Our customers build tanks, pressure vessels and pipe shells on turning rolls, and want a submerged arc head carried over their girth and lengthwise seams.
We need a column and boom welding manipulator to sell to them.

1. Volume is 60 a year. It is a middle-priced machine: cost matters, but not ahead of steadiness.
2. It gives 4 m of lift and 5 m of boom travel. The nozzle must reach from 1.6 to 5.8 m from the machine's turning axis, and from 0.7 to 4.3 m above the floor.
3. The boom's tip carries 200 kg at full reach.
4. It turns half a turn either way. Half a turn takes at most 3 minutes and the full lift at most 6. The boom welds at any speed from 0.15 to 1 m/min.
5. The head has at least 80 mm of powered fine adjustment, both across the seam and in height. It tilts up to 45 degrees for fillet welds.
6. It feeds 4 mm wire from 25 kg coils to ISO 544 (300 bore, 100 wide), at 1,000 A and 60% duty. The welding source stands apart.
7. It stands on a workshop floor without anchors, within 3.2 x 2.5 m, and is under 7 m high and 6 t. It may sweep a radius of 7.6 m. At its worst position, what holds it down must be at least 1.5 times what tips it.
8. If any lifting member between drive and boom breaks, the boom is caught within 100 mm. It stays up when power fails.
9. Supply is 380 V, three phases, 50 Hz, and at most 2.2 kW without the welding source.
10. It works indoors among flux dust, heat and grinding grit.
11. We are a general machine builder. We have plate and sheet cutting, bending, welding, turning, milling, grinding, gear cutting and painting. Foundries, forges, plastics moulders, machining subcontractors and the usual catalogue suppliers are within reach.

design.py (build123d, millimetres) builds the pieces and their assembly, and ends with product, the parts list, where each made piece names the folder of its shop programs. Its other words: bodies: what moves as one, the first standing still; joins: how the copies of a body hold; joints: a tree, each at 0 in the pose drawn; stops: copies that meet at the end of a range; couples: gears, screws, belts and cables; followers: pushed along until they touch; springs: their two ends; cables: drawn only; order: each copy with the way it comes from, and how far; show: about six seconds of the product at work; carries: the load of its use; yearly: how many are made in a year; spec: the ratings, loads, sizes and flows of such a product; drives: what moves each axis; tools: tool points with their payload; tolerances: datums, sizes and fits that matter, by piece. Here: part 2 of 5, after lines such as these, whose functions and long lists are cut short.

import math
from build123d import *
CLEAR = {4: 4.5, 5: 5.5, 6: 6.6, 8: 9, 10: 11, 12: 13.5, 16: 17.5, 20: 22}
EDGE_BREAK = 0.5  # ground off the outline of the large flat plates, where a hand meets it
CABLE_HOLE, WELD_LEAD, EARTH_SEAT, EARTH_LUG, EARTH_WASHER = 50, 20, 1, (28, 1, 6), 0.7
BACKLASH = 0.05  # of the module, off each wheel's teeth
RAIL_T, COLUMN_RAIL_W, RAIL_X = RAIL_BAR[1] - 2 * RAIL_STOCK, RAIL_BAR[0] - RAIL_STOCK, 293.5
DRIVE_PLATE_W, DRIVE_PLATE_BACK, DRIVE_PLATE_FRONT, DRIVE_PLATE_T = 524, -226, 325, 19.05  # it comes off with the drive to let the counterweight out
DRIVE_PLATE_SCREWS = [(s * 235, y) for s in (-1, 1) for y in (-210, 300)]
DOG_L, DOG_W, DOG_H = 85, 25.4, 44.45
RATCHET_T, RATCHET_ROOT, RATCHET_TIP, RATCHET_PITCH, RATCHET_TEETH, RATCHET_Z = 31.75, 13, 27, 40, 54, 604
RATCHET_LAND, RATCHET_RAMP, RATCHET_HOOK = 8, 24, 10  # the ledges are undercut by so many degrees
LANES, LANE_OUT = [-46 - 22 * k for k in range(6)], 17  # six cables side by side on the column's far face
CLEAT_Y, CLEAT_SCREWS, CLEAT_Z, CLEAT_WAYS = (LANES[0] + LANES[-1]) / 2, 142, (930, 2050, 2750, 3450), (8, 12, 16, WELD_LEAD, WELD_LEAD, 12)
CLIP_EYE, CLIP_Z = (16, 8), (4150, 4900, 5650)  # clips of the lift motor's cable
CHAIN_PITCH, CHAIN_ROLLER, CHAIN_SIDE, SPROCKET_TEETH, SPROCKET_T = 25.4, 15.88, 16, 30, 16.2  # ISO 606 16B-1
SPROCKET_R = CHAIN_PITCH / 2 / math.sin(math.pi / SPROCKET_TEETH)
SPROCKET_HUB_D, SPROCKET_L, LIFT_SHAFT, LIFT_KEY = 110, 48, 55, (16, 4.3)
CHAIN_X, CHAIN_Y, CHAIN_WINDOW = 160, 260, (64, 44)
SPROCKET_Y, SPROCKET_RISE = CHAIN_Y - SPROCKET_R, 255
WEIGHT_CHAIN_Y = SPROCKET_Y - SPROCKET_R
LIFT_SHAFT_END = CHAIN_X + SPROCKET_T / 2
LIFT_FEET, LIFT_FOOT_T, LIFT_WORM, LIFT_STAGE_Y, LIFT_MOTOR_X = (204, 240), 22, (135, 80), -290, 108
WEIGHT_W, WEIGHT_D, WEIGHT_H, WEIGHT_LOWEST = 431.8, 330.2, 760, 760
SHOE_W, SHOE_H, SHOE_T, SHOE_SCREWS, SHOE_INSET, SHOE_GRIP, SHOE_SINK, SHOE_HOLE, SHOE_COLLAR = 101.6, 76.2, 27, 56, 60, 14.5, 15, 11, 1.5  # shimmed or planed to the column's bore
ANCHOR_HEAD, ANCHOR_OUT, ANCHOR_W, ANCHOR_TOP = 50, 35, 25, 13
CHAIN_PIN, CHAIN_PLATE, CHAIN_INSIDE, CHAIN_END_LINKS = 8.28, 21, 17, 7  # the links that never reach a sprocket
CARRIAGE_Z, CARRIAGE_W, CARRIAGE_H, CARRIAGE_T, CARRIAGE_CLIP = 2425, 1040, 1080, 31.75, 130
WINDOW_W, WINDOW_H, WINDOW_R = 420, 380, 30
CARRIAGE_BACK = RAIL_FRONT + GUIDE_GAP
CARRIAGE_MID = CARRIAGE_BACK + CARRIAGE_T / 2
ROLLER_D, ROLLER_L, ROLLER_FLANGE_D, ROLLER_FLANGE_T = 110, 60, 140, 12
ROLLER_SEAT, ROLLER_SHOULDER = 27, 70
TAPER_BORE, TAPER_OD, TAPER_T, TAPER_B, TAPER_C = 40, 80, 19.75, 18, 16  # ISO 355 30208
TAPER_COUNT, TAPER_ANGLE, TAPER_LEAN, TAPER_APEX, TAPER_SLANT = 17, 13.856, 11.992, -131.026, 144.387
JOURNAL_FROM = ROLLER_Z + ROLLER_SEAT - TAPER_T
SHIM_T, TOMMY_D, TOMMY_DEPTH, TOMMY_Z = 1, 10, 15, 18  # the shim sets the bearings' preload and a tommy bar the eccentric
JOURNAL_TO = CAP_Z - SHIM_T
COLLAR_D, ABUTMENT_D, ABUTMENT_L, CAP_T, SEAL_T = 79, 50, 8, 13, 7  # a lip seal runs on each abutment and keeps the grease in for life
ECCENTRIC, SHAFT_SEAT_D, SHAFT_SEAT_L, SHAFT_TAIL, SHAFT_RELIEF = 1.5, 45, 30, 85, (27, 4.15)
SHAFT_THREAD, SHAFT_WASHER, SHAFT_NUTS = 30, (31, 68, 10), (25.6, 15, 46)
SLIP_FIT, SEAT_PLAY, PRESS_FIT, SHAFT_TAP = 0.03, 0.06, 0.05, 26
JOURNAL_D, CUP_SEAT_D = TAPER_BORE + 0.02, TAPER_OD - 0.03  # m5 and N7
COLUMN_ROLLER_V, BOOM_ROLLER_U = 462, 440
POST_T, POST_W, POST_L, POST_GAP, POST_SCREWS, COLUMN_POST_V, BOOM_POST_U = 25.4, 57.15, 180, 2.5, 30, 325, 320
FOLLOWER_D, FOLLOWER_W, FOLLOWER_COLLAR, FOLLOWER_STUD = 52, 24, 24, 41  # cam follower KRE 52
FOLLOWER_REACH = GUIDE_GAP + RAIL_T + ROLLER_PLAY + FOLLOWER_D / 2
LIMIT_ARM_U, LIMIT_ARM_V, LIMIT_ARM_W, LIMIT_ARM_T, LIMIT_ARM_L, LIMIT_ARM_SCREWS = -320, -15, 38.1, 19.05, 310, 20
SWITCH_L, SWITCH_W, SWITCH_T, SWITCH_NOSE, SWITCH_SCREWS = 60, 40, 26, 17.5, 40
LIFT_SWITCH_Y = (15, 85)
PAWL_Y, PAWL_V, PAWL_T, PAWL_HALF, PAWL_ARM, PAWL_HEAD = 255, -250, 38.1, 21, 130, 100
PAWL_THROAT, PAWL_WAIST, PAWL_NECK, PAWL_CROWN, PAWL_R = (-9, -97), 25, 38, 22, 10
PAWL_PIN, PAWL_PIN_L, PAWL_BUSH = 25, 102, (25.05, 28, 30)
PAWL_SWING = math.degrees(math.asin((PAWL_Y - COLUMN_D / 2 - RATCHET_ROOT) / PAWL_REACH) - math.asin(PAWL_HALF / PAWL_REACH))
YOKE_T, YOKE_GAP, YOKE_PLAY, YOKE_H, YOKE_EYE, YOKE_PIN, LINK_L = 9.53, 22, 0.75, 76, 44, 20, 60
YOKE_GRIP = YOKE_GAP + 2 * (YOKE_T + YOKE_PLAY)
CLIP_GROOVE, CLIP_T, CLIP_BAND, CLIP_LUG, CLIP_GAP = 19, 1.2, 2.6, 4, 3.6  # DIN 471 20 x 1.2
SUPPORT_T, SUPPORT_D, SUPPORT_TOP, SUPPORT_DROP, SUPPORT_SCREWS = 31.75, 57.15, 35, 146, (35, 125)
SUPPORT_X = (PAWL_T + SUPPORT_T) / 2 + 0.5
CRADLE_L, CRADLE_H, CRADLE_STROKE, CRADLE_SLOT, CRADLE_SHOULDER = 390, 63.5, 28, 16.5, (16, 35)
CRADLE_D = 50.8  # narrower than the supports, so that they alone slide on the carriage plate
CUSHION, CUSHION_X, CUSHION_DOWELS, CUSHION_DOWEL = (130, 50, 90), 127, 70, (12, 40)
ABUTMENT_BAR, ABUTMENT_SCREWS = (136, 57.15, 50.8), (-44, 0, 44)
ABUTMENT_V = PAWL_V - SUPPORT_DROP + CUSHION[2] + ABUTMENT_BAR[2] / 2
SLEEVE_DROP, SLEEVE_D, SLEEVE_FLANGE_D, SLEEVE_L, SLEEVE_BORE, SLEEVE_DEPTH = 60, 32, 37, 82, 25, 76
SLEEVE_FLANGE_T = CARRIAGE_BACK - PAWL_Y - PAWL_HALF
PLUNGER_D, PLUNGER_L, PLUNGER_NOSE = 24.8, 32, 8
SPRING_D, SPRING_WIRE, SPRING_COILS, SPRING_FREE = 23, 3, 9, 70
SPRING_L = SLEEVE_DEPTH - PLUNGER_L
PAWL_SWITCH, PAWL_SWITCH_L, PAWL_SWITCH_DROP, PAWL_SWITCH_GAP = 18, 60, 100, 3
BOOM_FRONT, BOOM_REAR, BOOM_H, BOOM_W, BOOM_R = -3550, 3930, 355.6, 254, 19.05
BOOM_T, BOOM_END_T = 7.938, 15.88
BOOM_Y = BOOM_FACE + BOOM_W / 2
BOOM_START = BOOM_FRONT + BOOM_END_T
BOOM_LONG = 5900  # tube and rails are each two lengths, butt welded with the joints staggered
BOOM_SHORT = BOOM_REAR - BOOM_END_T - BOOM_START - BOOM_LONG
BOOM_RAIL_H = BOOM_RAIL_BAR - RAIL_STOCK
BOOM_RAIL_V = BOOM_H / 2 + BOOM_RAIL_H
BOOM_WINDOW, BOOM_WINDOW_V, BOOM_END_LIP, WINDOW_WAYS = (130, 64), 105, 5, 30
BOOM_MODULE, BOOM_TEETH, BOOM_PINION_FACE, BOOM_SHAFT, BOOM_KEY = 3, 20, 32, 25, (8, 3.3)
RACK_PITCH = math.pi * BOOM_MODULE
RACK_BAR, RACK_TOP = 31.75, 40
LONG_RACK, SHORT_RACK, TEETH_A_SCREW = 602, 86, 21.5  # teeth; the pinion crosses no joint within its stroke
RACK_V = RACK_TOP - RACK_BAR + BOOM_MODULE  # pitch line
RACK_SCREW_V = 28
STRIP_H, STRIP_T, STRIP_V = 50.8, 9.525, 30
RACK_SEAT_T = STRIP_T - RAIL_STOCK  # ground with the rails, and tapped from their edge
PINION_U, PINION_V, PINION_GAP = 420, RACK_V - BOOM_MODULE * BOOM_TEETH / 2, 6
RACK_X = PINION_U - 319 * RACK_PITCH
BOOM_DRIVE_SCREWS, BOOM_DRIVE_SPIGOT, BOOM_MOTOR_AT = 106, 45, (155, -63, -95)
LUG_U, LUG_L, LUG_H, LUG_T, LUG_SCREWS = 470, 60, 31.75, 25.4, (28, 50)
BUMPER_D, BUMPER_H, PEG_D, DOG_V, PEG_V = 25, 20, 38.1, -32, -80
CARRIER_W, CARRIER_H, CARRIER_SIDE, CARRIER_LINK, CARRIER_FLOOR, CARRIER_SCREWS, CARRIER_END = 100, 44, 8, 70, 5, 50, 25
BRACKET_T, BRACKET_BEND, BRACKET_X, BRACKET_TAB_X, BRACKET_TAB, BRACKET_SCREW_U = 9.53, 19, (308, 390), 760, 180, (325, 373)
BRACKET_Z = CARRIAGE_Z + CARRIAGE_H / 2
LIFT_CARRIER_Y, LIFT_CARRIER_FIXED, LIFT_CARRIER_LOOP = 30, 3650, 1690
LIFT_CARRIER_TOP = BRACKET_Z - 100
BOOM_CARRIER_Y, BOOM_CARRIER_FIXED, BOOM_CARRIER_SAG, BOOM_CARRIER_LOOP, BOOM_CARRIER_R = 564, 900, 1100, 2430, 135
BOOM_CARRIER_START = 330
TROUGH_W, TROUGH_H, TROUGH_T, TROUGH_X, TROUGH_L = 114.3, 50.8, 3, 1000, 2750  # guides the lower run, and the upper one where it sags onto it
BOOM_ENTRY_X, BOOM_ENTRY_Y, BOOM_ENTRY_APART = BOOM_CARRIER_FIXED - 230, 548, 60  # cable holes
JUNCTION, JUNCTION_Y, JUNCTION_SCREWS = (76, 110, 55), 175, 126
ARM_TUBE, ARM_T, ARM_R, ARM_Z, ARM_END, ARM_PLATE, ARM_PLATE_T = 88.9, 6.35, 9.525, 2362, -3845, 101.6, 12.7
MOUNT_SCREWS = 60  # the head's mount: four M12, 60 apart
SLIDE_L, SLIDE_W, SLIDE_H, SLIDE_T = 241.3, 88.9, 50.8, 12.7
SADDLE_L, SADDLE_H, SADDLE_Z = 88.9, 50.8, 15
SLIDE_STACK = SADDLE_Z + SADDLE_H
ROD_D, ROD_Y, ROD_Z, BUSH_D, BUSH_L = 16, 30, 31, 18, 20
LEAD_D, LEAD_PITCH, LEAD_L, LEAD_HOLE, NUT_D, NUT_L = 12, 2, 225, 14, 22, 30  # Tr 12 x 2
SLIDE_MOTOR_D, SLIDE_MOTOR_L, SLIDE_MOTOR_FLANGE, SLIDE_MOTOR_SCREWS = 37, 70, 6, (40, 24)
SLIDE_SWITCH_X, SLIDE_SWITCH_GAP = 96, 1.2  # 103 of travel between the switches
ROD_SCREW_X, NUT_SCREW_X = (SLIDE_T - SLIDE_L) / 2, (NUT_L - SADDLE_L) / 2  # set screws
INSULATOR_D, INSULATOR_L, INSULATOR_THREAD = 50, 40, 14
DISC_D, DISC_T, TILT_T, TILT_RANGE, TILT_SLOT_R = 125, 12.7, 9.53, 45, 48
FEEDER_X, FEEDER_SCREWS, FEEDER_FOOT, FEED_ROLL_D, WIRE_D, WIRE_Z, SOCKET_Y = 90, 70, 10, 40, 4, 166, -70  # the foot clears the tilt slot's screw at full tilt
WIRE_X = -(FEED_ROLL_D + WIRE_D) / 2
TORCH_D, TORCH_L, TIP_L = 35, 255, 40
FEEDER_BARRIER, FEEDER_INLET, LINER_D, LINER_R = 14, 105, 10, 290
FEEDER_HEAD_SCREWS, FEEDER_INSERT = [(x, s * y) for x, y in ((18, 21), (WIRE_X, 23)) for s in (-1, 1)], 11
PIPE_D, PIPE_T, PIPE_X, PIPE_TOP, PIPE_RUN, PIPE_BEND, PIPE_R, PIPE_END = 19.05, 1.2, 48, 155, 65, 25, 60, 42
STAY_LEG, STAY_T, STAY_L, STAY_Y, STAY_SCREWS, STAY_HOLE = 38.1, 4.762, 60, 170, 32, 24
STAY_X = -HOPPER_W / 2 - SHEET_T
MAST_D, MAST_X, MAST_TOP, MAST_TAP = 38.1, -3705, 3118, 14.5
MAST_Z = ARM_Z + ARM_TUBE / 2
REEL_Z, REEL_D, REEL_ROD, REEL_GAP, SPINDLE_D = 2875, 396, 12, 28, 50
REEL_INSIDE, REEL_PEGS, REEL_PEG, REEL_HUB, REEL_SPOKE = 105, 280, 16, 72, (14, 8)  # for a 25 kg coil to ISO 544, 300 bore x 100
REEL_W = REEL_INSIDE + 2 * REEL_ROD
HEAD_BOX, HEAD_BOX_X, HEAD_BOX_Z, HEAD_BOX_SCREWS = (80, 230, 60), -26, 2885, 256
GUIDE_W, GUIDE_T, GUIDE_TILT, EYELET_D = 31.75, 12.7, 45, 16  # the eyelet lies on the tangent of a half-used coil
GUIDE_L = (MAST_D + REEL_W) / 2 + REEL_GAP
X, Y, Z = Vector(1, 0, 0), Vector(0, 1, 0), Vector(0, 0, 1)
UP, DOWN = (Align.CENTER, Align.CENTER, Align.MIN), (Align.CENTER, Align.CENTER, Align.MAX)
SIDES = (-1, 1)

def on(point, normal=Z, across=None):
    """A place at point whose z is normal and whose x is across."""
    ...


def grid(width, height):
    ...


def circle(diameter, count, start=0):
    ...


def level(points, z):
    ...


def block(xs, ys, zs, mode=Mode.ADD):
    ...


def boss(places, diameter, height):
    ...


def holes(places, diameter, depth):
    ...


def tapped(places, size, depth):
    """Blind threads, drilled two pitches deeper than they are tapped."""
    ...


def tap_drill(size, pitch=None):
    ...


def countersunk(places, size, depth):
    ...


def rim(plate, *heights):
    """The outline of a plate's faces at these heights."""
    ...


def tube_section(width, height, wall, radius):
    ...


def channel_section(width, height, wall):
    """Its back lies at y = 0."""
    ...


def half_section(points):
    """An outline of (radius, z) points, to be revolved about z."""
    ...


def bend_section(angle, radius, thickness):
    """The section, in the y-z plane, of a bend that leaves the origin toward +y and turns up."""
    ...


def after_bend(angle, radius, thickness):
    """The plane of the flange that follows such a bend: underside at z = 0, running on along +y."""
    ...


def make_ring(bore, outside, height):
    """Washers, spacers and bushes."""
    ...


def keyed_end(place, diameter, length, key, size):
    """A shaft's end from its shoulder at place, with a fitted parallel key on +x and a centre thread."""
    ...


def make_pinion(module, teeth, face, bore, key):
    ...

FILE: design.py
def make_drive_plate():
    with BuildPart() as plate:
        with BuildSketch():
            with Locations((0, DRIVE_PLATE_BACK)):
                Rectangle(DRIVE_PLATE_W, DRIVE_PLATE_FRONT - DRIVE_PLATE_BACK, align=(Align.CENTER, Align.MIN))
            with Locations(*[(s * CHAIN_X, y) for s in SIDES for y in (CHAIN_Y, WEIGHT_CHAIN_Y)]):
                RectangleRounded(*CHAIN_WINDOW, 10, mode=Mode.SUBTRACT)
        extrude(amount=DRIVE_PLATE_T)
        chamfer(rim(plate, 0, DRIVE_PLATE_T), EDGE_BREAK)
        holes([(x, SPROCKET_Y + y, DRIVE_PLATE_T) for x, y in grid(*LIFT_FEET)], 16, DRIVE_PLATE_T)
        holes(level(DRIVE_PLATE_SCREWS, DRIVE_PLATE_T), CLEAR[10], DRIVE_PLATE_T)
    return plate.part


def make_ratchet_strip():
    undercut = (RATCHET_TIP - RATCHET_ROOT) * math.tan(math.radians(RATCHET_HOOK))
    outline = [(0, 0), (0, RATCHET_ROOT)]
    for k in range(1, RATCHET_TEETH + 1):
        ledge = k * RATCHET_PITCH
        outline += [(ledge - RATCHET_LAND - RATCHET_RAMP, RATCHET_ROOT), (ledge - RATCHET_LAND, RATCHET_TIP), (ledge, RATCHET_TIP), (ledge - undercut, RATCHET_ROOT)]
    outline += [(ledge, RATCHET_ROOT), (ledge, 0)]
    with BuildPart() as strip:
        with BuildSketch():
            Polygon(*reversed(outline), align=None)
        extrude(amount=RATCHET_T)
    return strip.part


def make_limit_dog():
    with BuildPart() as dog:
        Box(DOG_L, DOG_W, DOG_H, align=UP)
    return dog.part


def make_cable_clip():
    reach, height = CLIP_EYE
    with BuildPart() as clip:
        block((-8, reach), (-7, 7), (0, 2))
        boss([on((reach, 7, height), -Y)], 2 * height, 14)
        holes([on((reach, -7, height), -Y)], 12.4, 14)
        holes([(0, 0, 2)], CLEAR[6], 2)
    return clip.part


def make_cable_cleat():
    with BuildPart() as cleat:
        Box(CLEAT_SCREWS + 16, 24, 2 * LANE_OUT, align=UP)
        fillet(cleat.edges().filter_by(Axis.Z), 6)
        for y, way in zip(LANES, CLEAT_WAYS):
            holes([on((y - CLEAT_Y, 12, LANE_OUT), Y)], way + 0.4, 24)
        holes([(s * CLEAT_SCREWS / 2, 0, 2 * LANE_OUT) for s in SIDES], CLEAR[6], 2 * LANE_OUT)
    return cleat.part


# ================================================================ lift
def make_lift_reducer():
    """A foot-mounted two-stage worm reducer about the middle of its output shaft, which runs along x."""
    main, first = LIFT_WORM
    with BuildPart() as case:
        boss([on((-70, 0, 0), X)], 300, 140)
        fillet(case.edges().filter_by(GeomType.CIRCLE), 18)
        boss([on((-112, 0, 0), X)], 170, 224)
        block((-62, 62), (-135, 135), (-SPROCKET_RISE, -40))
        block((-125, 125), (-150, 150), (-SPROCKET_RISE, LIFT_FOOT_T - SPROCKET_RISE))
        block((-105, 105), (-8, 8), (-SPROCKET_RISE, 0))  # rib
        boss([on((0, 180, -main), -Y)], 124, 180 - LIFT_STAGE_Y)
        boss([on((0, LIFT_STAGE_Y + 60, -main), -Y)], 190, 120)
        boss([on((0, LIFT_STAGE_Y - 60, -main), -Y)], 110, 14)
        boss([on((-115, LIFT_STAGE_Y, first - main), X)], 96, 115 + LIFT_MOTOR_X)
        boss([on((LIFT_MOTOR_X, LIFT_STAGE_Y, first - main), -X)], 200, 12)  # IEC 80 B5 flange
        with Locations(on((0, 0, 168), X)):
            Torus(22, 7)  # lifting eye
        with Locations((0, 0, LIFT_FOOT_T - SPROCKET_RISE)):
            holes(grid(*LIFT_FEET), CLEAR[16], LIFT_FOOT_T)
        holes([on((112, 0, 0), X)], LIFT_SHAFT + 10.1, 224)
    return case.part


def make_lift_shaft():
    shoulder = LIFT_SHAFT_END - SPROCKET_L
    with BuildPart() as shaft:
        Cylinder(LIFT_SHAFT / 2 + 5, 2 * shoulder)
        for side in SIDES:
            keyed_end(on((0, 0, side * shoulder), side * Z), LIFT_SHAFT, SPROCKET_L - 0.5, LIFT_KEY, 16)
    return shaft.part


def make_sprocket():
    """Its outer face lies at z = 0, with a tooth gap on +x."""
    with BuildPart() as sprocket:
        with BuildSketch():
            Circle(SPROCKET_R + 0.37 * CHAIN_ROLLER)
            with PolarLocations(SPROCKET_R, SPROCKET_TEETH):
                Circle(0.505 * CHAIN_ROLLER, mode=Mode.SUBTRACT)
                Polygon((-2.5, -7.5), (8, -11.3), (8, 11.3), (-2.5, 7.5), align=None, mode=Mode.SUBTRACT)
        extrude(amount=-SPROCKET_T)
        Cylinder(SPROCKET_HUB_D / 2, SPROCKET_L, align=DOWN)
        holes([(0, 0)], LIFT_SHAFT, SPROCKET_L)
        block((0, LIFT_SHAFT / 2 + LIFT_KEY[1]), (-LIFT_KEY[0] / 2, LIFT_KEY[0] / 2), (-SPROCKET_L, 0), Mode.SUBTRACT)
    return sprocket.part


SHOE_PLACES = [on(Vector(0, 0, z) + way * half, way, Z.cross(way)) for z in (SHOE_INSET, WEIGHT_H - SHOE_INSET)
               for way, half in ((X, WEIGHT_W / 2), (-X, WEIGHT_W / 2), (Y, WEIGHT_D / 2), (-Y, WEIGHT_D / 2))]


def make_counterweight():
    with BuildPart() as weight:
        Box(WEIGHT_W, WEIGHT_D, WEIGHT_H, align=UP)
        tapped([(s * CHAIN_X, WEIGHT_CHAIN_Y, WEIGHT_H) for s in SIDES], 20, 60)
        tapped([p * Pos(s * SHOE_SCREWS / 2, 0) for p in SHOE_PLACES for s in SIDES], 8, 17)
    return weight.part


def make_shoe():
    with BuildPart() as shoe:
        Box(SHOE_W, SHOE_H, SHOE_T, align=UP)
        places = [(s * SHOE_SCREWS / 2, 0, SHOE_T) for s in SIDES]
        holes(places, SHOE_HOLE, SHOE_T)
        holes(places, SHOE_SINK, SHOE_T - SHOE_GRIP)
    return shoe.part


def make_shoe_sleeve():
    with BuildPart() as sleeve:
        Cylinder(SHOE_HOLE / 2 - 0.1, SHOE_GRIP, align=UP)
        boss([(0, 0, SHOE_GRIP)], SHOE_SINK - 0.4, SHOE_COLLAR)
        holes([(0, 0, SHOE_GRIP + SHOE_COLLAR)], 8.4, SHOE_GRIP + SHOE_COLLAR)
    return sleeve.part


def anchor_head(height):
    with BuildSketch(Plane.YZ.offset(-ANCHOR_W / 2)) as head:
        Rectangle(YOKE_GAP, height, align=(Align.CENTER, Align.MIN))
        chamfer(head.vertices().group_by(Axis.Y)[-1], 6)
        with Locations((0, height - ANCHOR_TOP)):
            Circle(CHAIN_PIN / 2 + 0.01, mode=Mode.SUBTRACT)
    return head.sketch


def make_chain_anchor():
    """An M20 anchor bolt for 16B-1 chain; the thread runs down from z = 0."""
    with BuildPart() as anchor:
        extrude(anchor_head(ANCHOR_HEAD), ANCHOR_W)
        Cylinder(10, 90, align=DOWN)
    return anchor.part


def make_anchor_link():
    """An eye anchor for 16B-1 chain, about its pin in the yoke."""
    with BuildPart() as link:
        extrude(anchor_head(LINK_L + ANCHOR_TOP), ANCHOR_W)
        boss([on((0, -YOKE_GAP / 2, 0), Y)], YOKE_EYE, YOKE_GAP)
        holes([on((0, YOKE_GAP / 2, 0), Y)], YOKE_PIN + SLIP_FIT, YOKE_GAP)
    return link.part


def make_chain_end():
    """The end of a roller chain, from its connecting link's pin upward."""
    outer, joints = ANCHOR_W / 2 + 0.3, [k * CHAIN_PITCH for k in range(CHAIN_END_LINKS + 1)]
    with BuildPart() as chain:
        for links, inside, thickness in ((joints[:-1:2], outer, 3), (joints[1:-1:2], CHAIN_INSIDE / 2, 4)):
            with BuildSketch(Plane.YZ.offset(inside), Plane.YZ.offset(-inside - thickness)):
                with Locations(*[(0, z + CHAIN_PITCH / 2) for z in links]):
                    SlotCenterToCenter(CHAIN_PITCH, CHAIN_PLATE, rotation=90)
            extrude(amount=thickness)
        boss([on((-outer - 5, 0, z), X) for z in joints], CHAIN_PIN, 2 * outer + 10)
        boss([on((-CHAIN_INSIDE / 2, 0, z), X) for z in joints[1:]], CHAIN_ROLLER, CHAIN_INSIDE)
    return chain.part


# ================================================================ carriage
ROLLER_SEATS = [(su * (RAIL_X + ROLLER_D / 2), sv * (COLUMN_ROLLER_V + ECCENTRIC)) for su in SIDES for sv in SIDES] + grid(2 * BOOM_ROLLER_U, 2 * BOOM_RAIL_V + ROLLER_D)
COLUMN_POSTS = grid(2 * (RAIL_X + POST_GAP) + POST_T, 2 * COLUMN_POST_V)
BOOM_POSTS = grid(2 * BOOM_POST_U, 2 * (BOOM_RAIL_V + POST_GAP) + POST_T)
POST_HOLES = [(u, v + s * POST_SCREWS / 2) for u, v in COLUMN_POSTS for s in SIDES] + [(u + s * POST_SCREWS / 2, v) for u, v in BOOM_POSTS for s in SIDES]
SUPPORT_HOLES = [(s * SUPPORT_X, PAWL_V - drop) for s in SIDES for drop in SUPPORT_SCREWS]
ABUTMENT_HOLES = [(s * CUSHION_X + u, ABUTMENT_V) for s in SIDES for u in ABUTMENT_SCREWS]
BOOM_DRIVE_HOLES = [(PINION_U + u, PINION_V + v) for u, v in grid(BOOM_DRIVE_SCREWS, BOOM_DRIVE_SCREWS)]
LIMIT_ARM_HOLES = [(LIMIT_ARM_U + s * LIMIT_ARM_SCREWS / 2, LIMIT_ARM_V) for s in SIDES]
BOOM_STOPS = ((-1, DOG_V), (1, PEG_V))
LUG_HOLES = [(s * (LUG_U - back), v) for s, v in BOOM_STOPS for back in LUG_SCREWS]


def make_carriage_plate():
    """z = 0 is the face toward the boom."""
    with BuildPart() as plate:
        with BuildSketch() as outline:
            Rectangle(CARRIAGE_W, CARRIAGE_H)
            chamfer(outline.vertices(), CARRIAGE_CLIP)
            RectangleRounded(WINDOW_W, WINDOW_H, WINDOW_R, mode=Mode.SUBTRACT)
        extrude(amount=CARRIAGE_T)
        chamfer(rim(plate, 0, CARRIAGE_T), EDGE_BREAK)
        with Locations((0, 0, CARRIAGE_T)):
            holes(ROLLER_SEATS, SHAFT_SEAT_D, CARRIAGE_T)
            holes([(PINION_U, PINION_V)], BOOM_DRIVE_SPIGOT, CARRIAGE_T)
            holes(POST_HOLES, CLEAR[12], CARRIAGE_T)
            holes(ABUTMENT_HOLES, CLEAR[16], CARRIAGE_T)
            holes(LIMIT_ARM_HOLES, CLEAR[8], CARRIAGE_T)
            holes([(0, PAWL_V - SLEEVE_DROP)], SLEEVE_D, CARRIAGE_T)
            holes([(0, PAWL_V - PAWL_SWITCH_DROP)], PAWL_SWITCH, CARRIAGE_T)
        with BuildSketch():
            with Locations(*[(u, v + CRADLE_STROKE / 2) for u, v in SUPPORT_HOLES]):
                SlotOverall(CRADLE_STROKE + CRADLE_SHOULDER[0], CRADLE_SLOT, rotation=90)
        extrude(amount=CARRIAGE_T, mode=Mode.SUBTRACT)
        countersunk([on(p, -Z) for p in BOOM_DRIVE_HOLES], 10, CARRIAGE_T)
        holes([on(p, -Z) for p in LUG_HOLES], 8, 17)
        holes([on(p, -Z) for p in LUG_HOLES], tap_drill(8), CARRIAGE_T)
        tapped([on((s * CARRIAGE_W / 2, v + k * SWITCH_SCREWS / 2, CARRIAGE_T / 2), s * X) for s, v in BOOM_STOPS for k in SIDES], 5, 12)
        tapped([on((u, CARRIAGE_H / 2, CARRIAGE_T / 2), Y) for u in BRACKET_SCREW_U], 10, 20)
    return plate.part


def make_guide_roller():
    tread, flange, seat, shoulder = ROLLER_D / 2, ROLLER_FLANGE_D / 2, CUP_SEAT_D / 2, ROLLER_SHOULDER / 2
    with BuildPart() as roller:
        revolve(half_section([(seat, 0), (flange, 0), (flange, ROLLER_FLANGE_T), (tread, ROLLER_FLANGE_T), (tread, ROLLER_L), (seat, ROLLER_L), (seat, ROLLER_L - ROLLER_SEAT),
                              (shoulder, ROLLER_L - ROLLER_SEAT), (shoulder, ROLLER_SEAT), (seat, ROLLER_SEAT)]), Axis.Z)
        rims = roller.edges().filter_by(GeomType.CIRCLE).group_by(Axis.Z)
        chamfer(rims[0] + rims[-1], 1)
    return roller.part


def make_eccentric_shaft():
    """The journal is on z, the collar bears at z = 0, and seat and M30 x 2 tail stand off toward +x."""
    relief_d, relief_w = SHAFT_RELIEF
    with BuildPart() as shaft:
        Cylinder(COLLAR_D / 2, JOURNAL_FROM - ABUTMENT_L, align=UP)
        Cylinder(ABUTMENT_D / 2, JOURNAL_FROM, align=UP)
        Cylinder(JOURNAL_D / 2, JOURNAL_TO, align=UP)
        chamfer(shaft.edges().sort_by(Axis.Z)[-1], 1)
        tapped([(0, 0, JOURNAL_TO)], 16, SHAFT_TAP)
        holes([on((0, s * COLLAR_D / 2, TOMMY_Z), s * Y) for s in SIDES], TOMMY_D, TOMMY_DEPTH)
        seat, bolt = (SHAFT_SEAT_D - SEAT_PLAY) / 2, SHAFT_THREAD / 2
        tail = half_section([(0, -SHAFT_TAIL), (bolt - 1.5, -SHAFT_TAIL), (bolt, 1.5 - SHAFT_TAIL), (bolt, -SHAFT_SEAT_L - relief_w), (relief_d / 2, -SHAFT_SEAT_L - relief_w),
                             (relief_d / 2, -SHAFT_SEAT_L), (seat - 1, -SHAFT_SEAT_L), (seat, 1 - SHAFT_SEAT_L), (seat, 0), (0, 0)])
        revolve(Pos(ECCENTRIC, 0, 0) * tail, Axis((ECCENTRIC, 0, 0), Z))
    return shaft.part


def make_roller_cap():
    with BuildPart() as cap:
        Cylinder(ABUTMENT_D / 2, ABUTMENT_L, align=UP)
        boss([(0, 0, ABUTMENT_L)], COLLAR_D, CAP_T - ABUTMENT_L)
        chamfer(cap.edges().sort_by(Axis.Z)[-1], 1)
        holes([(0, 0, CAP_T)], CLEAR[16], CAP_T)
    return cap.part


def make_roller_seal():
    """Its closed back lies at z = 0."""
    lip, case = ABUTMENT_D / 2, CUP_SEAT_D / 2
    with BuildPart() as seal:
        revolve(half_section([(lip + 1, 0), (lip, -4), (lip + 3, -5), (lip + 3, -2), (case - 2, -2), (case - 2, -SEAL_T), (case, -SEAL_T), (case, 0)]), Axis.Z)
    return seal.part


def make_bearing_cup():
    slope = math.tan(math.radians(TAPER_ANGLE))
    with BuildPart() as cup:
        Cylinder(TAPER_OD / 2, TAPER_C, align=UP)
        fillet(cup.edges().sort_by(Axis.Z)[0], 1.5)
        Cone(0.04 - TAPER_APEX * slope, 0.04 + (TAPER_C - TAPER_APEX) * slope, TAPER_C, align=UP, mode=Mode.SUBTRACT)
    return cup.part


def make_bearing_cone():
    taper = math.radians(TAPER_ANGLE - TAPER_LEAN)
    slope, length = math.tan(math.radians(TAPER_LEAN) - taper), 0.68 * TAPER_B
    low, high = TAPER_T - 0.87 * TAPER_B, TAPER_T - 0.19 * TAPER_B
    small, large = (low - TAPER_APEX) * slope + 0.2, (high - TAPER_APEX) * slope + 0.2
    with BuildPart() as cone:
        revolve(half_section([(TAPER_BORE / 2, TAPER_T - TAPER_B), (small + 1, TAPER_T - TAPER_B), (small + 1, low), (small, low), (large, high), (large + 3, high),
                              (large + 3, TAPER_T), (TAPER_BORE / 2 + 1, TAPER_T), (TAPER_BORE / 2, TAPER_T - 1)]), Axis.Z)
        with Locations(*[Rot(0, 0, 360 * k / TAPER_COUNT) * Pos(0, 0, TAPER_APEX) * Rot(0, TAPER_LEAN, 0) * Pos(0, 0, TAPER_SLANT) for k in range(TAPER_COUNT)]):
            Cone((TAPER_SLANT - length / 2) * math.tan(taper), (TAPER_SLANT + length / 2) * math.tan(taper), length)
    return cone.part


def make_roller_post():
    """It stands on the plate at z = 0 and carries its cam follower toward +x."""
    with BuildPart() as post:
        Box(POST_T, POST_W, POST_L, align=UP)
        holes([on((POST_T / 2, 0, FOLLOWER_REACH), X)], FOLLOWER_COLLAR, POST_T)
        tapped([on((0, s * POST_SCREWS / 2, 0), -Z) for s in SIDES], 12, 26)
    return post.part


def make_follower_stud():
    with BuildPart() as stud:
        revolve(half_section([(0, -FOLLOWER_STUD), (10, -FOLLOWER_STUD), (10, -20), (FOLLOWER_COLLAR / 2 - 0.01, -20), (FOLLOWER_COLLAR / 2 - 0.01, 0), (18, 0), (18, 3), (14, 3),
                              (14, FOLLOWER_W - 1), (18, FOLLOWER_W - 1), (18, FOLLOWER_W + 1.6), (0, FOLLOWER_W + 1.6)]), Axis.Z)
    return stud.part


def make_follower_ring():
    with BuildPart() as ring:
        revolve(half_section([(18.1, 1), (FOLLOWER_D / 2, 1), (FOLLOWER_D / 2, FOLLOWER_W + 1), (18.1, FOLLOWER_W + 1), (18.1, FOLLOWER_W - 1.05), (14.02, FOLLOWER_W - 1.05),
                              (14.02, 3.05), (18.1, 3.05)]), Axis.Z)
        chamfer(ring.edges().filter_by(GeomType.CIRCLE).group_by(SortBy.RADIUS)[-1], 1)
    return ring.part


def make_limit_arm():
    with BuildPart() as arm:
        Box(LIMIT_ARM_W, LIMIT_ARM_T, LIMIT_ARM_L, align=UP)
        tapped([on((s * LIMIT_ARM_SCREWS / 2, 0, 0), -Z) for s in SIDES], 8, 16)
        holes([on((0, LIMIT_ARM_T / 2, CARRIAGE_BACK - y + s * SWITCH_SCREWS / 2), Y) for y in LIFT_SWITCH_Y for s in SIDES], 5, LIMIT_ARM_T)
    return arm.part


def make_stop_lug():
    with BuildPart() as lug:
        block((-LUG_L, 0), (-LUG_H / 2, LUG_H / 2), (0, LUG_T))
        holes([(-back, 0, LUG_T) for back in LUG_SCREWS], CLEAR[8], LUG_T)
        tapped([on((0, 0, LUG_T / 2), X)], 6, 12)
    return lug.part


def make_pawl():
    """About its pivot; +x is toward the carriage plate. Its sole lies flat on a ledge when it is in."""
    near, far = (CHAIN_Y - PAWL_Y + s * YOKE_GAP / 2 for s in SIDES)
    heel = 2 * PAWL_HALF * math.tan(math.radians(RATCHET_HOOK + PAWL_SWING)) - PAWL_ARM
    hollows = [(far, PAWL_NECK), (near, PAWL_NECK), PAWL_THROAT]
    with BuildPart() as pawl:
        with BuildSketch() as outline:
            Polygon((-PAWL_HALF, -PAWL_ARM), (PAWL_HALF, heel), (PAWL_HALF, PAWL_WAIST), hollows[0], (far, PAWL_HEAD + PAWL_CROWN), (near, PAWL_HEAD + PAWL_CROWN), hollows[1],
                    (-PAWL_HALF, PAWL_WAIST / 2), (-PAWL_HALF, -PAWL_WAIST), PAWL_THROAT, align=None)
            fillet([outline.vertices().sort_by_distance(hollow)[0] for hollow in hollows], PAWL_R)
        extrude(amount=PAWL_T)
        holes([(0, 0, PAWL_T)], PAWL_BUSH[1], PAWL_T)
        holes([on((far, PAWL_HEAD, PAWL_T / 2), X)], YOKE_PIN + SLIP_FIT, YOKE_GAP)
    return pawl.part


def make_chain_yoke():
    """One of the two cheeks of the equaliser, about its middle pin."""
    eyes = [(k * CHAIN_X, 0) for k in (-1, 0, 1)]
    with BuildPart() as yoke:
        with BuildSketch():
            Polygon((-CHAIN_X, -YOKE_EYE / 2), (0, -YOKE_H / 2), (CHAIN_X, -YOKE_EYE / 2), (CHAIN_X, YOKE_EYE / 2), (0, YOKE_H / 2), (-CHAIN_X, YOKE_EYE / 2), align=None)
            with Locations(*eyes[::2]):
                Circle(YOKE_EYE / 2)
        extrude(amount=YOKE_T)
        holes(level(eyes, YOKE_T), YOKE_PIN + SLIP_FIT, YOKE_T)
    return yoke.part


def make_yoke_pin():
    shank, groove, clip = YOKE_PIN / 2 - 0.02, CLIP_GROOVE / 2, YOKE_GRIP + CLIP_T + 0.1
    with BuildPart() as pin:
        revolve(half_section([(0, 4), (14, 4), (14, 0), (shank, 0), (shank, -YOKE_GRIP), (groove, -YOKE_GRIP), (groove, -clip), (shank, -clip), (shank, -clip - 2),
                              (shank - 1, -clip - 3), (0, -clip - 3)]), Axis.Z)
    return pin.part


def make_yoke_clip():
    inner, across = CLIP_GROOVE / 2, (CLIP_GAP + CLIP_LUG) / 2
    with BuildPart() as clip:
        with BuildSketch():
            with Locations((0, 0.2 * CLIP_BAND)):
                Circle(inner + 0.8 * CLIP_BAND)
            with Locations(*[(s * across, -0.6 * inner) for s in SIDES]):
                Rectangle(CLIP_LUG, inner + CLIP_LUG, align=(Align.CENTER, Align.MAX))
            Circle(inner + CLIP_LUG, mode=Mode.INTERSECT)
            Circle(inner, mode=Mode.SUBTRACT)
            Rectangle(CLIP_GAP, inner + 2 * CLIP_LUG, align=(Align.CENTER, Align.MAX), mode=Mode.SUBTRACT)
        extrude(amount=CLIP_T)
        holes([(s * across, -math.sqrt((inner + CLIP_LUG / 2) ** 2 - across ** 2), CLIP_T) for s in SIDES], CLIP_LUG / 2, CLIP_T)
    return clip.part


def make_pawl_support():
    """Its back slides on the carriage plate at z = 0, and the pawl's pin lies at y = 0."""
    pin = CARRIAGE_BACK - PAWL_Y
    with BuildPart() as support:
        block((-SUPPORT_T / 2, SUPPORT_T / 2), (-SUPPORT_DROP, SUPPORT_TOP), (0, SUPPORT_D))
        holes([on((SUPPORT_T / 2, 0, pin), X)], PAWL_PIN, SUPPORT_T)
        holes([on((0, SUPPORT_TOP, pin), Y)], 8, SUPPORT_TOP)
        tapped([on((0, -drop, 0), -Z) for drop in SUPPORT_SCREWS], 12, 22)
    return support.part


CUSHION_PEGS = [(s * CUSHION_DOWELS / 2, 0) for s in SIDES]


def make_cradle_beam():
    with BuildPart() as beam:
        Box(CRADLE_L, CRADLE_D, CRADLE_H, align=DOWN)
        holes([(s * CUSHION_X + x, y) for s in SIDES for x, y in CUSHION_PEGS], CUSHION_DOWEL[0], CRADLE_H)
    return beam.part


def make_arrester_buffer():
    with BuildPart() as buffer:
        Box(*CUSHION, align=UP)
        fillet(buffer.edges().filter_by(Axis.Z), 6)
        holes([on(p, -Z) for p in CUSHION_PEGS], CUSHION_DOWEL[0] - 0.4, CUSHION_DOWEL[1])
    return buffer.part


def make_buffer_abutment():
    """It stands on the carriage plate at z = 0."""
    length, depth, height = ABUTMENT_BAR
    with BuildPart() as abutment:
        Box(length, height, depth, align=UP)
        tapped([on((u, 0, 0), -Z) for u in ABUTMENT_SCREWS], 16, 32)
    return abutment.part


def make_plunger_sleeve():
    """Its mouth, at z = 0, is the pawl's back stop."""
    with BuildPart() as sleeve:
        Cylinder((SLEEVE_D + PRESS_FIT) / 2, SLEEVE_L, align=DOWN)
        chamfer(sleeve.edges().sort_by(Axis.Z)[0], 1)
        Cylinder(SLEEVE_FLANGE_D / 2, SLEEVE_FLANGE_T, align=DOWN)
        holes([(0, 0)], SLEEVE_BORE, SLEEVE_DEPTH)
    return sleeve.part


def make_plunger():
    with BuildPart() as plunger:
        Cylinder(PLUNGER_D / 2, PLUNGER_L, align=DOWN)
        fillet(plunger.edges().sort_by(Axis.Z)[-1], PLUNGER_NOSE)
    return plunger.part


def make_pawl_spring():
    """The room that its coils take as fitted"""
    return make_ring(SPRING_D - 2 * SPRING_WIRE, SPRING_D, SPRING_L)


def make_boom_reducer():
    """A helical worm reducer behind its output flange at z = 0."""
    with BuildPart() as case:
        with BuildSketch():
            RectangleRounded(142, 142, 14)
        extrude(amount=-18)
        Cylinder(BOOM_DRIVE_SPIGOT / 2 - 0.02, 8, align=UP)
        Cylinder(50, 152, align=DOWN)
        boss([(0, 0, -145)], 140, 100)
        boss([on((-72, -63, -95), X)], 84, 172)
        boss([on((100, -63, -95), X)], 130, 45)  # helical stage
        boss([on((145, -63, -95), X)], 160, 10)
        holes([(0, 0, 8)], BOOM_SHAFT + 10.1, 140)
        holes(grid(BOOM_DRIVE_SCREWS, BOOM_DRIVE_SCREWS), 10, 18)
    return case.part

def make_boom_shaft():
    shoulder = CARRIAGE_T + PINION_GAP
    with BuildPart() as shaft:
        boss([(0, 0, -131.9)], BOOM_SHAFT + 10, shoulder + 131.9)
        keyed_end(Pos(0, 0, shoulder), BOOM_SHAFT, BOOM_PINION_FACE - 0.5, BOOM_KEY, 8)
    return shaft.part


def make_boom_pinion():
    return make_pinion(BOOM_MODULE, BOOM_TEETH, BOOM_PINION_FACE, BOOM_SHAFT, BOOM_KEY)


# ================================================================ cable carriers
BRACKET_ARM = (LIFT_CARRIER_Y - 60, LIFT_CARRIER_Y + 60)
BRACKET_BEND_X = BRACKET_TAB_X - BRACKET_BEND
BRACKET_SLOT, BRACKET_WINDOW = (BRACKET_TAB_X - 66, LIFT_CARRIER_Y), (54, 92)
JUNCTION_X = sum(BRACKET_X) / 2


def bracket_outline(end):
    """The bracket's flat part, with its arm running to x = end."""
    (near, far), tip = BRACKET_X, BOOM_CARRIER_Y + 60
    with BuildSketch() as outline:
        Polygon((near, BRACKET_ARM[0]), (end, BRACKET_ARM[0]), (end, BRACKET_ARM[1]), (far + 120, BRACKET_ARM[1]), (far, BRACKET_ARM[1] + 120), (far, tip), (near, tip), align=None)
        with Locations(BRACKET_SLOT):
            RectangleRounded(*BRACKET_WINDOW, 8, mode=Mode.SUBTRACT)
    return outline.sketch


def make_carrier_bracket():
    width = BRACKET_ARM[1] - BRACKET_ARM[0]
    root = on((BRACKET_BEND_X, LIFT_CARRIER_Y, BRACKET_T), -Z, Y)
    with BuildPart() as bracket:
        extrude(bracket_outline(BRACKET_BEND_X), BRACKET_T)
        extrude(root * bend_section(90, BRACKET_BEND, BRACKET_T), width / 2, both=True)
        with Locations(root * after_bend(90, BRACKET_BEND, BRACKET_T)):
            block((-width / 2, width / 2), (0, BRACKET_TAB - BRACKET_BEND), (0, BRACKET_T))
        with Locations((0, 0, BRACKET_T)):
            holes([(u, CARRIAGE_MID) for u in BRACKET_SCREW_U], CLEAR[10], BRACKET_T)
            holes([(BOOM_CARRIER_START + CARRIER_END, BOOM_CARRIER_Y + s * CARRIER_SCREWS / 2) for s in SIDES], 6, BRACKET_T)
            holes([(JUNCTION_X, JUNCTION_Y + s * JUNCTION_SCREWS / 2) for s in SIDES], 5, BRACKET_T)
        holes([on((BRACKET_TAB_X + BRACKET_T, LIFT_CARRIER_Y + s * CARRIER_SCREWS / 2, LIFT_CARRIER_TOP - CARRIER_END - BRACKET_Z), X) for s in SIDES], 6, BRACKET_T)
    return bracket.part


def make_carrier_end(links):
    """A carrier's end link, screwed down on z = 0, and so many straight links after it toward +y."""
    half, cheek = CARRIER_W / 2, CARRIER_W / 2 - CARRIER_SIDE
    with BuildPart() as carrier:
        with BuildSketch(Plane.YZ.offset(cheek), Plane.YZ.offset(-half)):
            with Locations(*[(k * CARRIER_LINK + CARRIER_LINK / 2 - CARRIER_END, CARRIER_H / 2) for k in range(links + 1)]):
                RectangleRounded(CARRIER_LINK + 4, CARRIER_H, 14)
        extrude(amount=CARRIER_SIDE)
        block((-cheek, cheek), (-CARRIER_END / 2, CARRIER_END), (0, CARRIER_FLOOR))
        for k in range(1, links + 1):
            for z in (0, CARRIER_H - CARRIER_FLOOR):
                block((-cheek, cheek), (k * CARRIER_LINK - 5, k * CARRIER_LINK + CARRIER_END), (z, z + CARRIER_FLOOR))
        holes([(s * CARRIER_SCREWS / 2, 0, CARRIER_FLOOR) for s in SIDES], CLEAR[6], CARRIER_FLOOR)
    return carrier.part


def make_carrier_trough():
    with BuildPart() as trough:
        extrude(channel_section(TROUGH_W, TROUGH_H, TROUGH_T), TROUGH_L)
    return trough.part


def make_terminal_box(size, screws, offset=0):
    """A closed box with a lid and two fixing ears along y."""
    width, length, height = size
    with BuildPart() as box:
        with Locations((offset, 0)):
            Box(width, length, height, align=UP)
        fillet(box.edges().filter_by(Axis.Z), 6)
        with Locations((offset, 0, height)):
            Box(width - 12, length - 12, 3, align=UP)
        block((-11, 11), (-screws / 2 - 8, screws / 2 + 8), (0, 4))
        holes([(0, s * screws / 2, 4) for s in SIDES], CLEAR[5], 4)
    return box.part


def make_head_box():
    """The head's terminal box, with a display, knobs for wire speed and voltage, and a stop button in its lid."""
    with BuildPart() as box:
        add(make_terminal_box(HEAD_BOX, HEAD_BOX_SCREWS, HEAD_BOX_X))
        with Locations((HEAD_BOX_X, 0, HEAD_BOX[2] + 3)):
            block((-24, 24), (52, 88), (0, 2))
            boss([(0, 22), (0, -18)], 22, 14)
            boss([(0, -72)], 36, 20)
    return box.part


# ================================================================ boom
def make_front_tube():
    """Along z, with +y up."""
    with BuildPart() as tube:
        extrude(tube_section(BOOM_W, BOOM_H, BOOM_T, BOOM_R), BOOM_LONG)
        with Locations((BOOM_CARRIER_Y - BOOM_Y, BOOM_H / 2, -BOOM_START)):
            holes([on((BOOM_ENTRY_Y - BOOM_CARRIER_Y + s * BOOM_ENTRY_APART / 2, 0, BOOM_ENTRY_X), Y) for s in SIDES], CABLE_HOLE, BOOM_T)
            holes([on((s * CARRIER_SCREWS / 2, 0, BOOM_CARRIER_FIXED + CARRIER_END), Y) for s in SIDES], 6, BOOM_T)
    return tube.part


def make_rear_tube():
    with BuildPart() as tube:
        extrude(tube_section(BOOM_W, BOOM_H, BOOM_T, BOOM_R), BOOM_SHORT)
    return tube.part


def make_boom_rail(length):
    with BuildPart() as rail:
        Box(RAIL_T, BOOM_RAIL_H, length, align=UP)
    return rail.part


def make_boom_end():
    with BuildPart() as end:
        with BuildSketch():
            Rectangle(BOOM_W + 2 * BOOM_END_LIP, BOOM_H + 2 * BOOM_END_LIP)
            with Locations(((RAIL_T - BOOM_W) / 2, 0)):
                Rectangle(RAIL_T + 2 * BOOM_END_LIP, 2 * (BOOM_RAIL_V + BOOM_END_LIP))
            with Locations((0, BOOM_WINDOW_V)):
                RectangleRounded(*BOOM_WINDOW, 8, mode=Mode.SUBTRACT)
        extrude(amount=BOOM_END_T)
        chamfer(rim(end, 0, BOOM_END_T), EDGE_BREAK)
    return end.part


def make_front_strip():
    with BuildPart() as strip:
        block((0, RACK_X - BOOM_START), (-STRIP_H / 2, STRIP_H / 2), (0, STRIP_T))
    return strip.part


def rack_holes(teeth):
    return [(k + 0.5) * TEETH_A_SCREW * RACK_PITCH for k in range(round(teeth / TEETH_A_SCREW))]


def make_rack_seat(teeth):
    with BuildPart() as seat:
        block((0, teeth * RACK_PITCH), (-STRIP_H / 2, STRIP_H / 2), (0, RACK_SEAT_T))
        holes([(x, RACK_SCREW_V - STRIP_V, RACK_SEAT_T) for x in rack_holes(teeth)], 8, RACK_SEAT_T)
    return seat.part


def make_rack(teeth):
    """Its pitch line is the x axis and its teeth point to -y; both ends lie in the middle of a gap."""
    gap, lean, root = (RACK_PITCH / 2 + BACKLASH * BOOM_MODULE) / 2, math.tan(math.radians(20)), 1.25 * BOOM_MODULE
    with BuildPart() as rack:
        with BuildSketch():
            with Locations((0, -BOOM_MODULE)):
                Rectangle(teeth * RACK_PITCH, RACK_BAR, align=Align.MIN)
            with Locations(*[(k * RACK_PITCH, 0) for k in range(teeth + 1)]):
                Polygon((-gap - root * lean, -root), (gap + root * lean, -root), (gap - root * lean, root), (root * lean - gap, root), align=None, mode=Mode.SUBTRACT)
        extrude(amount=RACK_BAR)
        countersunk([(x, RACK_SCREW_V - RACK_V, RACK_BAR) for x in rack_holes(teeth)], 8, RACK_BAR)
    return rack.part


def make_stop_peg():
    with BuildPart() as peg:
        Cylinder(PEG_D / 2, DOG_H, align=UP)
    return peg.part


def make_head_arm():
    """Along z from the boom's end, with +y up."""
    with BuildPart() as arm:
        extrude(tube_section(ARM_TUBE, ARM_TUBE, ARM_T, ARM_R), BOOM_FRONT - ARM_END - ARM_PLATE_T)
        holes([on((0, -ARM_TUBE / 2, BOOM_FRONT - MAST_X), -Y)], CLEAR[6], ARM_T)  # vent and drain
    return arm.part


def make_arm_plate():
    with BuildPart() as plate:
        Box(ARM_PLATE, ARM_PLATE, ARM_PLATE_T, align=UP)
        holes(level(grid(MOUNT_SCREWS, MOUNT_SCREWS), ARM_PLATE_T), 12, ARM_PLATE_T)
    return plate.part


MAST_HEAD = on((0, 0, MAST_TOP - MAST_Z), Z.rotate(Axis.Y, -GUIDE_TILT), Y)


def make_reel_post():
    with BuildPart() as post:
        Cylinder(MAST_D / 2, MAST_TOP - MAST_Z + MAST_D, align=UP)
        split(bisect_by=Plane(MAST_HEAD), keep=Keep.BOTTOM)
        tapped([MAST_HEAD], 8, MAST_TAP)
        holes([on((0, MAST_D / 2, REEL_Z - MAST_Z), Y)], 16, MAST_D)
        tapped([on((0, -MAST_D / 2, HEAD_BOX_Z - MAST_Z + s * HEAD_BOX_SCREWS / 2), -Y) for s in SIDES], 5, 14)
    return post.part


def make_wire_guide():
    with BuildPart() as guide:
        block((-GUIDE_W / 2, GUIDE_L + GUIDE_W / 2), (-GUIDE_W / 2, GUIDE_W / 2), (0, GUIDE_T))
        holes([(0, 0, GUIDE_T)], CLEAR[8], GUIDE_T)
        holes([(GUIDE_L, 0, GUIDE_T)], EYELET_D, GUIDE_T)
    return guide.part


def make_wire_eyelet():
    """Its trumpet mouth, on +z, faces the coil, and the liner sits in its tail"""
    bore, mouth, tail = WIRE_D / 2 + 1, 8, -GUIDE_T - 10
    with BuildPart() as eyelet:
        with BuildSketch(Plane.XZ) as section:
            Polygon((bore, mouth), (bore, tail + 12), (LINER_D / 2, tail + 12), (LINER_D / 2, tail), (EYELET_D / 2 - 0.1, tail), (EYELET_D / 2 - 0.1, 0), (13, 0), (13, mouth), align=None)
            fillet(section.vertices().sort_by_distance((bore, mouth))[0], mouth)
        revolve(axis=Axis.Z)
    return eyelet.part


def make_reel_spindle():
    with BuildPart() as spindle:
        end = REEL_GAP + REEL_W + 0.1
        revolve(half_section([(0, -30), (8, -30), (8, 0), (20, 0), (20, REEL_GAP - 8), (34, REEL_GAP - 8), (34, REEL_GAP), (SPINDLE_D / 2, REEL_GAP), (SPINDLE_D / 2, end),
                              (32, end), (32, end + 12), (0, end + 12)]), Axis.Z)
    return spindle.part


REEL_STUDS, REEL_LID_Z = circle(REEL_PEGS, 4, 20), REEL_W - (REEL_ROD + REEL_SPOKE[1]) / 2


def reel_spokes(z):
    """Four spokes that end on a rim whose middle lies at z."""
    width, thickness = REEL_SPOKE
    with BuildSketch(Plane.XY.offset(z - thickness / 2)) as spokes:
        Circle(REEL_HUB / 2 + 12)
        with PolarLocations(0, 4, 20):
            Rectangle(REEL_D / 2 - REEL_ROD, width, align=(Align.MIN, Align.CENTER))
    return spokes.sketch


def make_reel_spider():
    with BuildPart() as spider:
        extrude(reel_spokes(REEL_ROD / 2), REEL_SPOKE[1])
        Cylinder(REEL_HUB / 2, REEL_W, align=UP)
        boss(level(REEL_STUDS, 0), REEL_PEG, REEL_LID_Z)
        boss(level(REEL_STUDS, 0), 8, REEL_W + 8)
        holes([(0, 0, REEL_W)], SPINDLE_D + 0.1, REEL_W)
        with Locations((0, 0, REEL_ROD / 2)):
            Torus((REEL_D - REEL_ROD) / 2, REEL_ROD / 2 + 0.01, mode=Mode.SUBTRACT)
    return spider.part


def make_reel_flange():
    """The outer side, which comes off with its rim to load a coil."""
    with BuildPart() as flange:
        extrude(reel_spokes(REEL_W - REEL_ROD / 2), REEL_SPOKE[1])
        holes([(0, 0, REEL_W)], REEL_HUB + 0.3, REEL_ROD)
        holes(level(REEL_STUDS, REEL_W), 8.4, REEL_ROD)
        with Locations((0, 0, REEL_W - REEL_ROD / 2)):
            Torus((REEL_D - REEL_ROD) / 2, REEL_ROD / 2 + 0.01, mode=Mode.SUBTRACT)
    return flange.part


def make_reel_nut():
    with BuildPart() as nut:
        Cone(8, 6.5, 10, align=UP)
        with BuildSketch(Plane.XZ):
            with Locations(*[(s * 12, 12) for s in SIDES]):
                Circle(7.5)
        extrude(amount=1.5, both=True)
        holes([(0, 0, 20)], 8, 20)
    return nut.part


def make_reel_rim():
    with BuildPart() as rim:
        Torus((REEL_D - REEL_ROD) / 2, REEL_ROD / 2)
    return rim.part


# ================================================================ slides and head
def make_slide_frame():
    """The slide runs along x; its motor is at +x."""
    ends = [on((s * SLIDE_L / 2, 0, ROD_Z), s * X) for s in SIDES]
    with BuildPart() as frame:
        Box(SLIDE_L, SLIDE_W, SLIDE_H, align=UP)
        with Locations((0, 0, SLIDE_T)):
            Box(SLIDE_L - 2 * SLIDE_T, SLIDE_W, SLIDE_H, align=UP, mode=Mode.SUBTRACT)
        holes([end * Pos(s * ROD_Y, 0) for end in ends for s in SIDES], ROD_D, SLIDE_T)
        holes([(ROD_SCREW_X, s * ROD_Y, SLIDE_H) for s in SIDES], 5, SLIDE_H - ROD_Z)
        holes(ends[1:], LEAD_HOLE, SLIDE_T)
        holes([ends[1] * Pos(*p) for p in grid(*SLIDE_MOTOR_SCREWS)], 5, SLIDE_T)
        holes([(s * SLIDE_SWITCH_X, 0, SLIDE_T) for s in SIDES], 8, SLIDE_T)
        countersunk(level(grid(MOUNT_SCREWS, MOUNT_SCREWS), SLIDE_T), 12, SLIDE_T)
    return frame.part


def make_saddle():
    end = on((-SADDLE_L / 2, 0, ROD_Z - SADDLE_Z), -X)
    with BuildPart() as saddle:
        Box(SADDLE_L, SLIDE_W, SADDLE_H, align=UP)
        holes([end * Pos(s * ROD_Y, 0) for s in SIDES], BUSH_D, SADDLE_L)
        holes([end], LEAD_HOLE, SADDLE_L)
        holes([end], NUT_D, NUT_L)
        holes([(NUT_SCREW_X, 0, SADDLE_H)], 8, SLIDE_STACK - ROD_Z)
        tapped(level(grid(MOUNT_SCREWS, MOUNT_SCREWS), SADDLE_H), 12, 15)
    return saddle.part


def make_slide_motor():
    with BuildPart() as motor:
        with BuildSketch():
            RectangleRounded(70, 38, 5)
        extrude(amount=SLIDE_MOTOR_FLANGE)
        Cylinder(SLIDE_MOTOR_D / 2, SLIDE_MOTOR_L, align=UP)
        fillet(motor.edges().sort_by(Axis.Z)[-1], 3)
        holes([on((0, 0, 0), -Z)], LEAD_D + 0.1, 20)
        holes([on((0, 0, 8), -Z)], 18.1, 6.1)  # thrust bearing
        holes(level(grid(*SLIDE_MOTOR_SCREWS), SLIDE_MOTOR_FLANGE), CLEAR[5], SLIDE_MOTOR_FLANGE)
    return motor.part


def make_lead_screw():
    with BuildPart() as screw:
        boss([(0, 0, -LEAD_L)], LEAD_D, LEAD_L + 19)
        boss([(0, 0, 8.05)], 18, 6)
    return screw.part


def make_insulator():
    with BuildPart() as insulator:
        Cylinder(INSULATOR_D / 2, INSULATOR_L, align=UP)
        chamfer(insulator.edges().filter_by(GeomType.CIRCLE), 5)
        holes([on((0, 0, 0), -Z), (0, 0, INSULATOR_L)], 12, INSULATOR_THREAD + 1)
    return insulator.part


def make_tilt_disc():
    with BuildPart() as disc:
        Cylinder(DISC_D / 2, DISC_T, align=UP)
        holes([(0, 0, DISC_T)], 12, DISC_T)
        holes([(0, -TILT_SLOT_R, DISC_T)], 8, DISC_T)
        countersunk(level(grid(MOUNT_SCREWS, MOUNT_SCREWS), DISC_T), 12, DISC_T)
    return disc.part


def make_tilt_plate():
    arm = (STAY_X - STAY_LEG - 2, STAY_X - 6)
    with BuildPart() as plate:
        with BuildSketch() as outline:
            Polygon((-60, -68), (FEEDER_X + 50, -68), (FEEDER_X + 50, 48), (arm[1], 48), (arm[1], STAY_Y + STAY_L / 2), (arm[0], STAY_Y + STAY_L / 2), (arm[0], 0), align=None)
            fillet(outline.vertices(), 8)
            with BuildLine(mode=Mode.PRIVATE) as arc:
                CenterArc((0, 0), TILT_SLOT_R, -90 - TILT_RANGE, 2 * TILT_RANGE)
            SlotArc(arc.edge(), 8.4, mode=Mode.SUBTRACT)
        extrude(amount=TILT_T)
        with Locations((0, 0, TILT_T)):
            holes([(0, 0)], 12.4, TILT_T)
            holes([(FEEDER_X + x, y) for x, y in grid(FEEDER_SCREWS, FEEDER_SCREWS)], 6, TILT_T)
            holes([(STAY_X - STAY_HOLE, STAY_Y + s * STAY_SCREWS / 2) for s in SIDES], 6, TILT_T)
    return plate.part


FEEDER_TERMINALS = [on((WIRE_X - 34, SOCKET_Y + 18, WIRE_Z + 5.5 + s * 10.5), -X) for s in SIDES]
FEEDER_PLATE = (WIRE_Z - 21, WIRE_Z - 11)


def make_wire_feeder():
    """Motor and gear along z; they carry no welding voltage."""
    nose = FEEDER_PLATE[0] - FEEDER_BARRIER
    with BuildPart() as feeder:
        with BuildSketch():
            RectangleRounded(FEEDER_SCREWS + 18, FEEDER_SCREWS + 18, 9)
        extrude(amount=FEEDER_FOOT)
        Cylinder(37, nose, align=UP)
        boss([(0, 0, nose - 29)], 82, 29)
        holes([(0, 0, nose)], 14.1, nose - WIRE_Z + 51)
        holes(level(grid(FEEDER_SCREWS, FEEDER_SCREWS), FEEDER_FOOT), CLEAR[6], FEEDER_FOOT)
    return feeder.part


def make_feeder_insulator():
    """The flange on the gear's nose; its blind inserts take the head's screws."""
    with BuildPart() as flange:
        add(make_ring(14.1, 94, FEEDER_BARRIER))
        holes(level(FEEDER_HEAD_SCREWS, FEEDER_BARRIER), 5, FEEDER_INSERT)
    return flange.part


def make_feeder_head():
    """The live part, beyond the insulating flange: pressure roll, straightener, liner and torch sockets; the wire runs down y."""
    plate = FEEDER_PLATE
    with BuildPart() as feeder:
        block((-72, 26), (-28, 28), plate)
        block((WIRE_X - 8, WIRE_X + 8), (SOCKET_Y, FEEDER_INLET), plate)
        block((WIRE_X - 8, WIRE_X + 8), (FEEDER_INLET - 18, FEEDER_INLET), (plate[1], WIRE_Z + 9))  # liner socket
        block((WIRE_X - 20, WIRE_X + 20), (SOCKET_Y, SOCKET_Y + 36), (plate[1], WIRE_Z + 22))  # torch socket
        boss([(2 * WIRE_X, 0, plate[1])], FEED_ROLL_D, 20)  # pressure roll
        block((-72, -62), (-28, 28), (plate[1], WIRE_Z + 10))  # pressure lever
        boss([on((-72, 15, WIRE_Z), -X)], 26, 22)
        block((WIRE_X - 26, WIRE_X + 26), (36, 85), plate)
        boss([(WIRE_X + s * (10 + WIRE_D / 2), y, plate[1]) for s, y in ((1, 46), (-1, 60), (1, 74))], 20, 20)  # straightener
        boss([(-60, y, plate[1]) for y in (-22, 22)], 10, 80)
        boss([on((-60, 50, plate[1] + 80), -Y)], 14, 130)  # release handle
        boss([on((-60, -80, plate[1] + 80), -Y)], 24, 45)
        boss([terminal * Pos(0, 0, -14) for terminal in FEEDER_TERMINALS], 12, 14)
        holes([on((WIRE_X, FEEDER_INLET, WIRE_Z), Y)], LINER_D, 12)
        holes([on((WIRE_X, FEEDER_INLET, WIRE_Z), Y)], WIRE_D + 2, 18)
        holes([on((WIRE_X, SOCKET_Y, WIRE_Z), -Y)], 20, 22)
        holes([on((WIRE_X, SOCKET_Y, WIRE_Z), -Y)], WIRE_D + 2, 36)
        holes([(0, 0, plate[1])], 14.1, plate[1] - plate[0])
        holes(level(FEEDER_HEAD_SCREWS, plate[1]), CLEAR[5], plate[1] - plate[0])
    return feeder.part


def make_feed_roll():
    with BuildPart() as roll:
        boss([(0, 0, WIRE_Z - 50.9)], 14, 66)
        boss([(0, 0, WIRE_Z - 9)], FEED_ROLL_D, 18)
        holes(level(circle(27, 4), WIRE_Z + 9), 5, 3)
    return roll.part


def make_contact_tube():
    with BuildPart() as tube:
        Cylinder(TORCH_D / 2, TORCH_L, align=DOWN)
        chamfer(tube.edges().sort_by(Axis.Z)[0], 5)
        Cylinder(10, 20, align=UP)
        holes([(0, 0, 20)], WIRE_D + 2, TORCH_L + 20)
        holes([on((0, 0, -TORCH_L), -Z)], 12, 14)
    return tube.part


def make_contact_tip():
    with BuildPart() as tip:
        bore = WIRE_D / 2 + 0.15
        revolve(half_section([(bore, -TIP_L), (5, -TIP_L), (10, -20), (10, 0), (6, 0), (6, 12), (bore, 12)]), Axis.Z)
    return tip.part


def make_flux_pipe():
    turn = math.radians(PIPE_BEND)
    knee = (PIPE_R * (1 - math.cos(turn)), -PIPE_RUN - PIPE_R * math.sin(turn))
    with BuildPart() as pipe:
        with BuildLine(Plane.XZ):
            Line((0, 0), (0, -PIPE_RUN))
            RadiusArc((0, -PIPE_RUN), knee, -PIPE_R)
            Line(knee, (knee[0] + PIPE_END * math.sin(turn), knee[1] - PIPE_END * math.cos(turn)))
        with BuildSketch():
            Circle(PIPE_D / 2)
            Circle(PIPE_D / 2 - PIPE_T, mode=Mode.SUBTRACT)
        sweep()
    return pipe.part
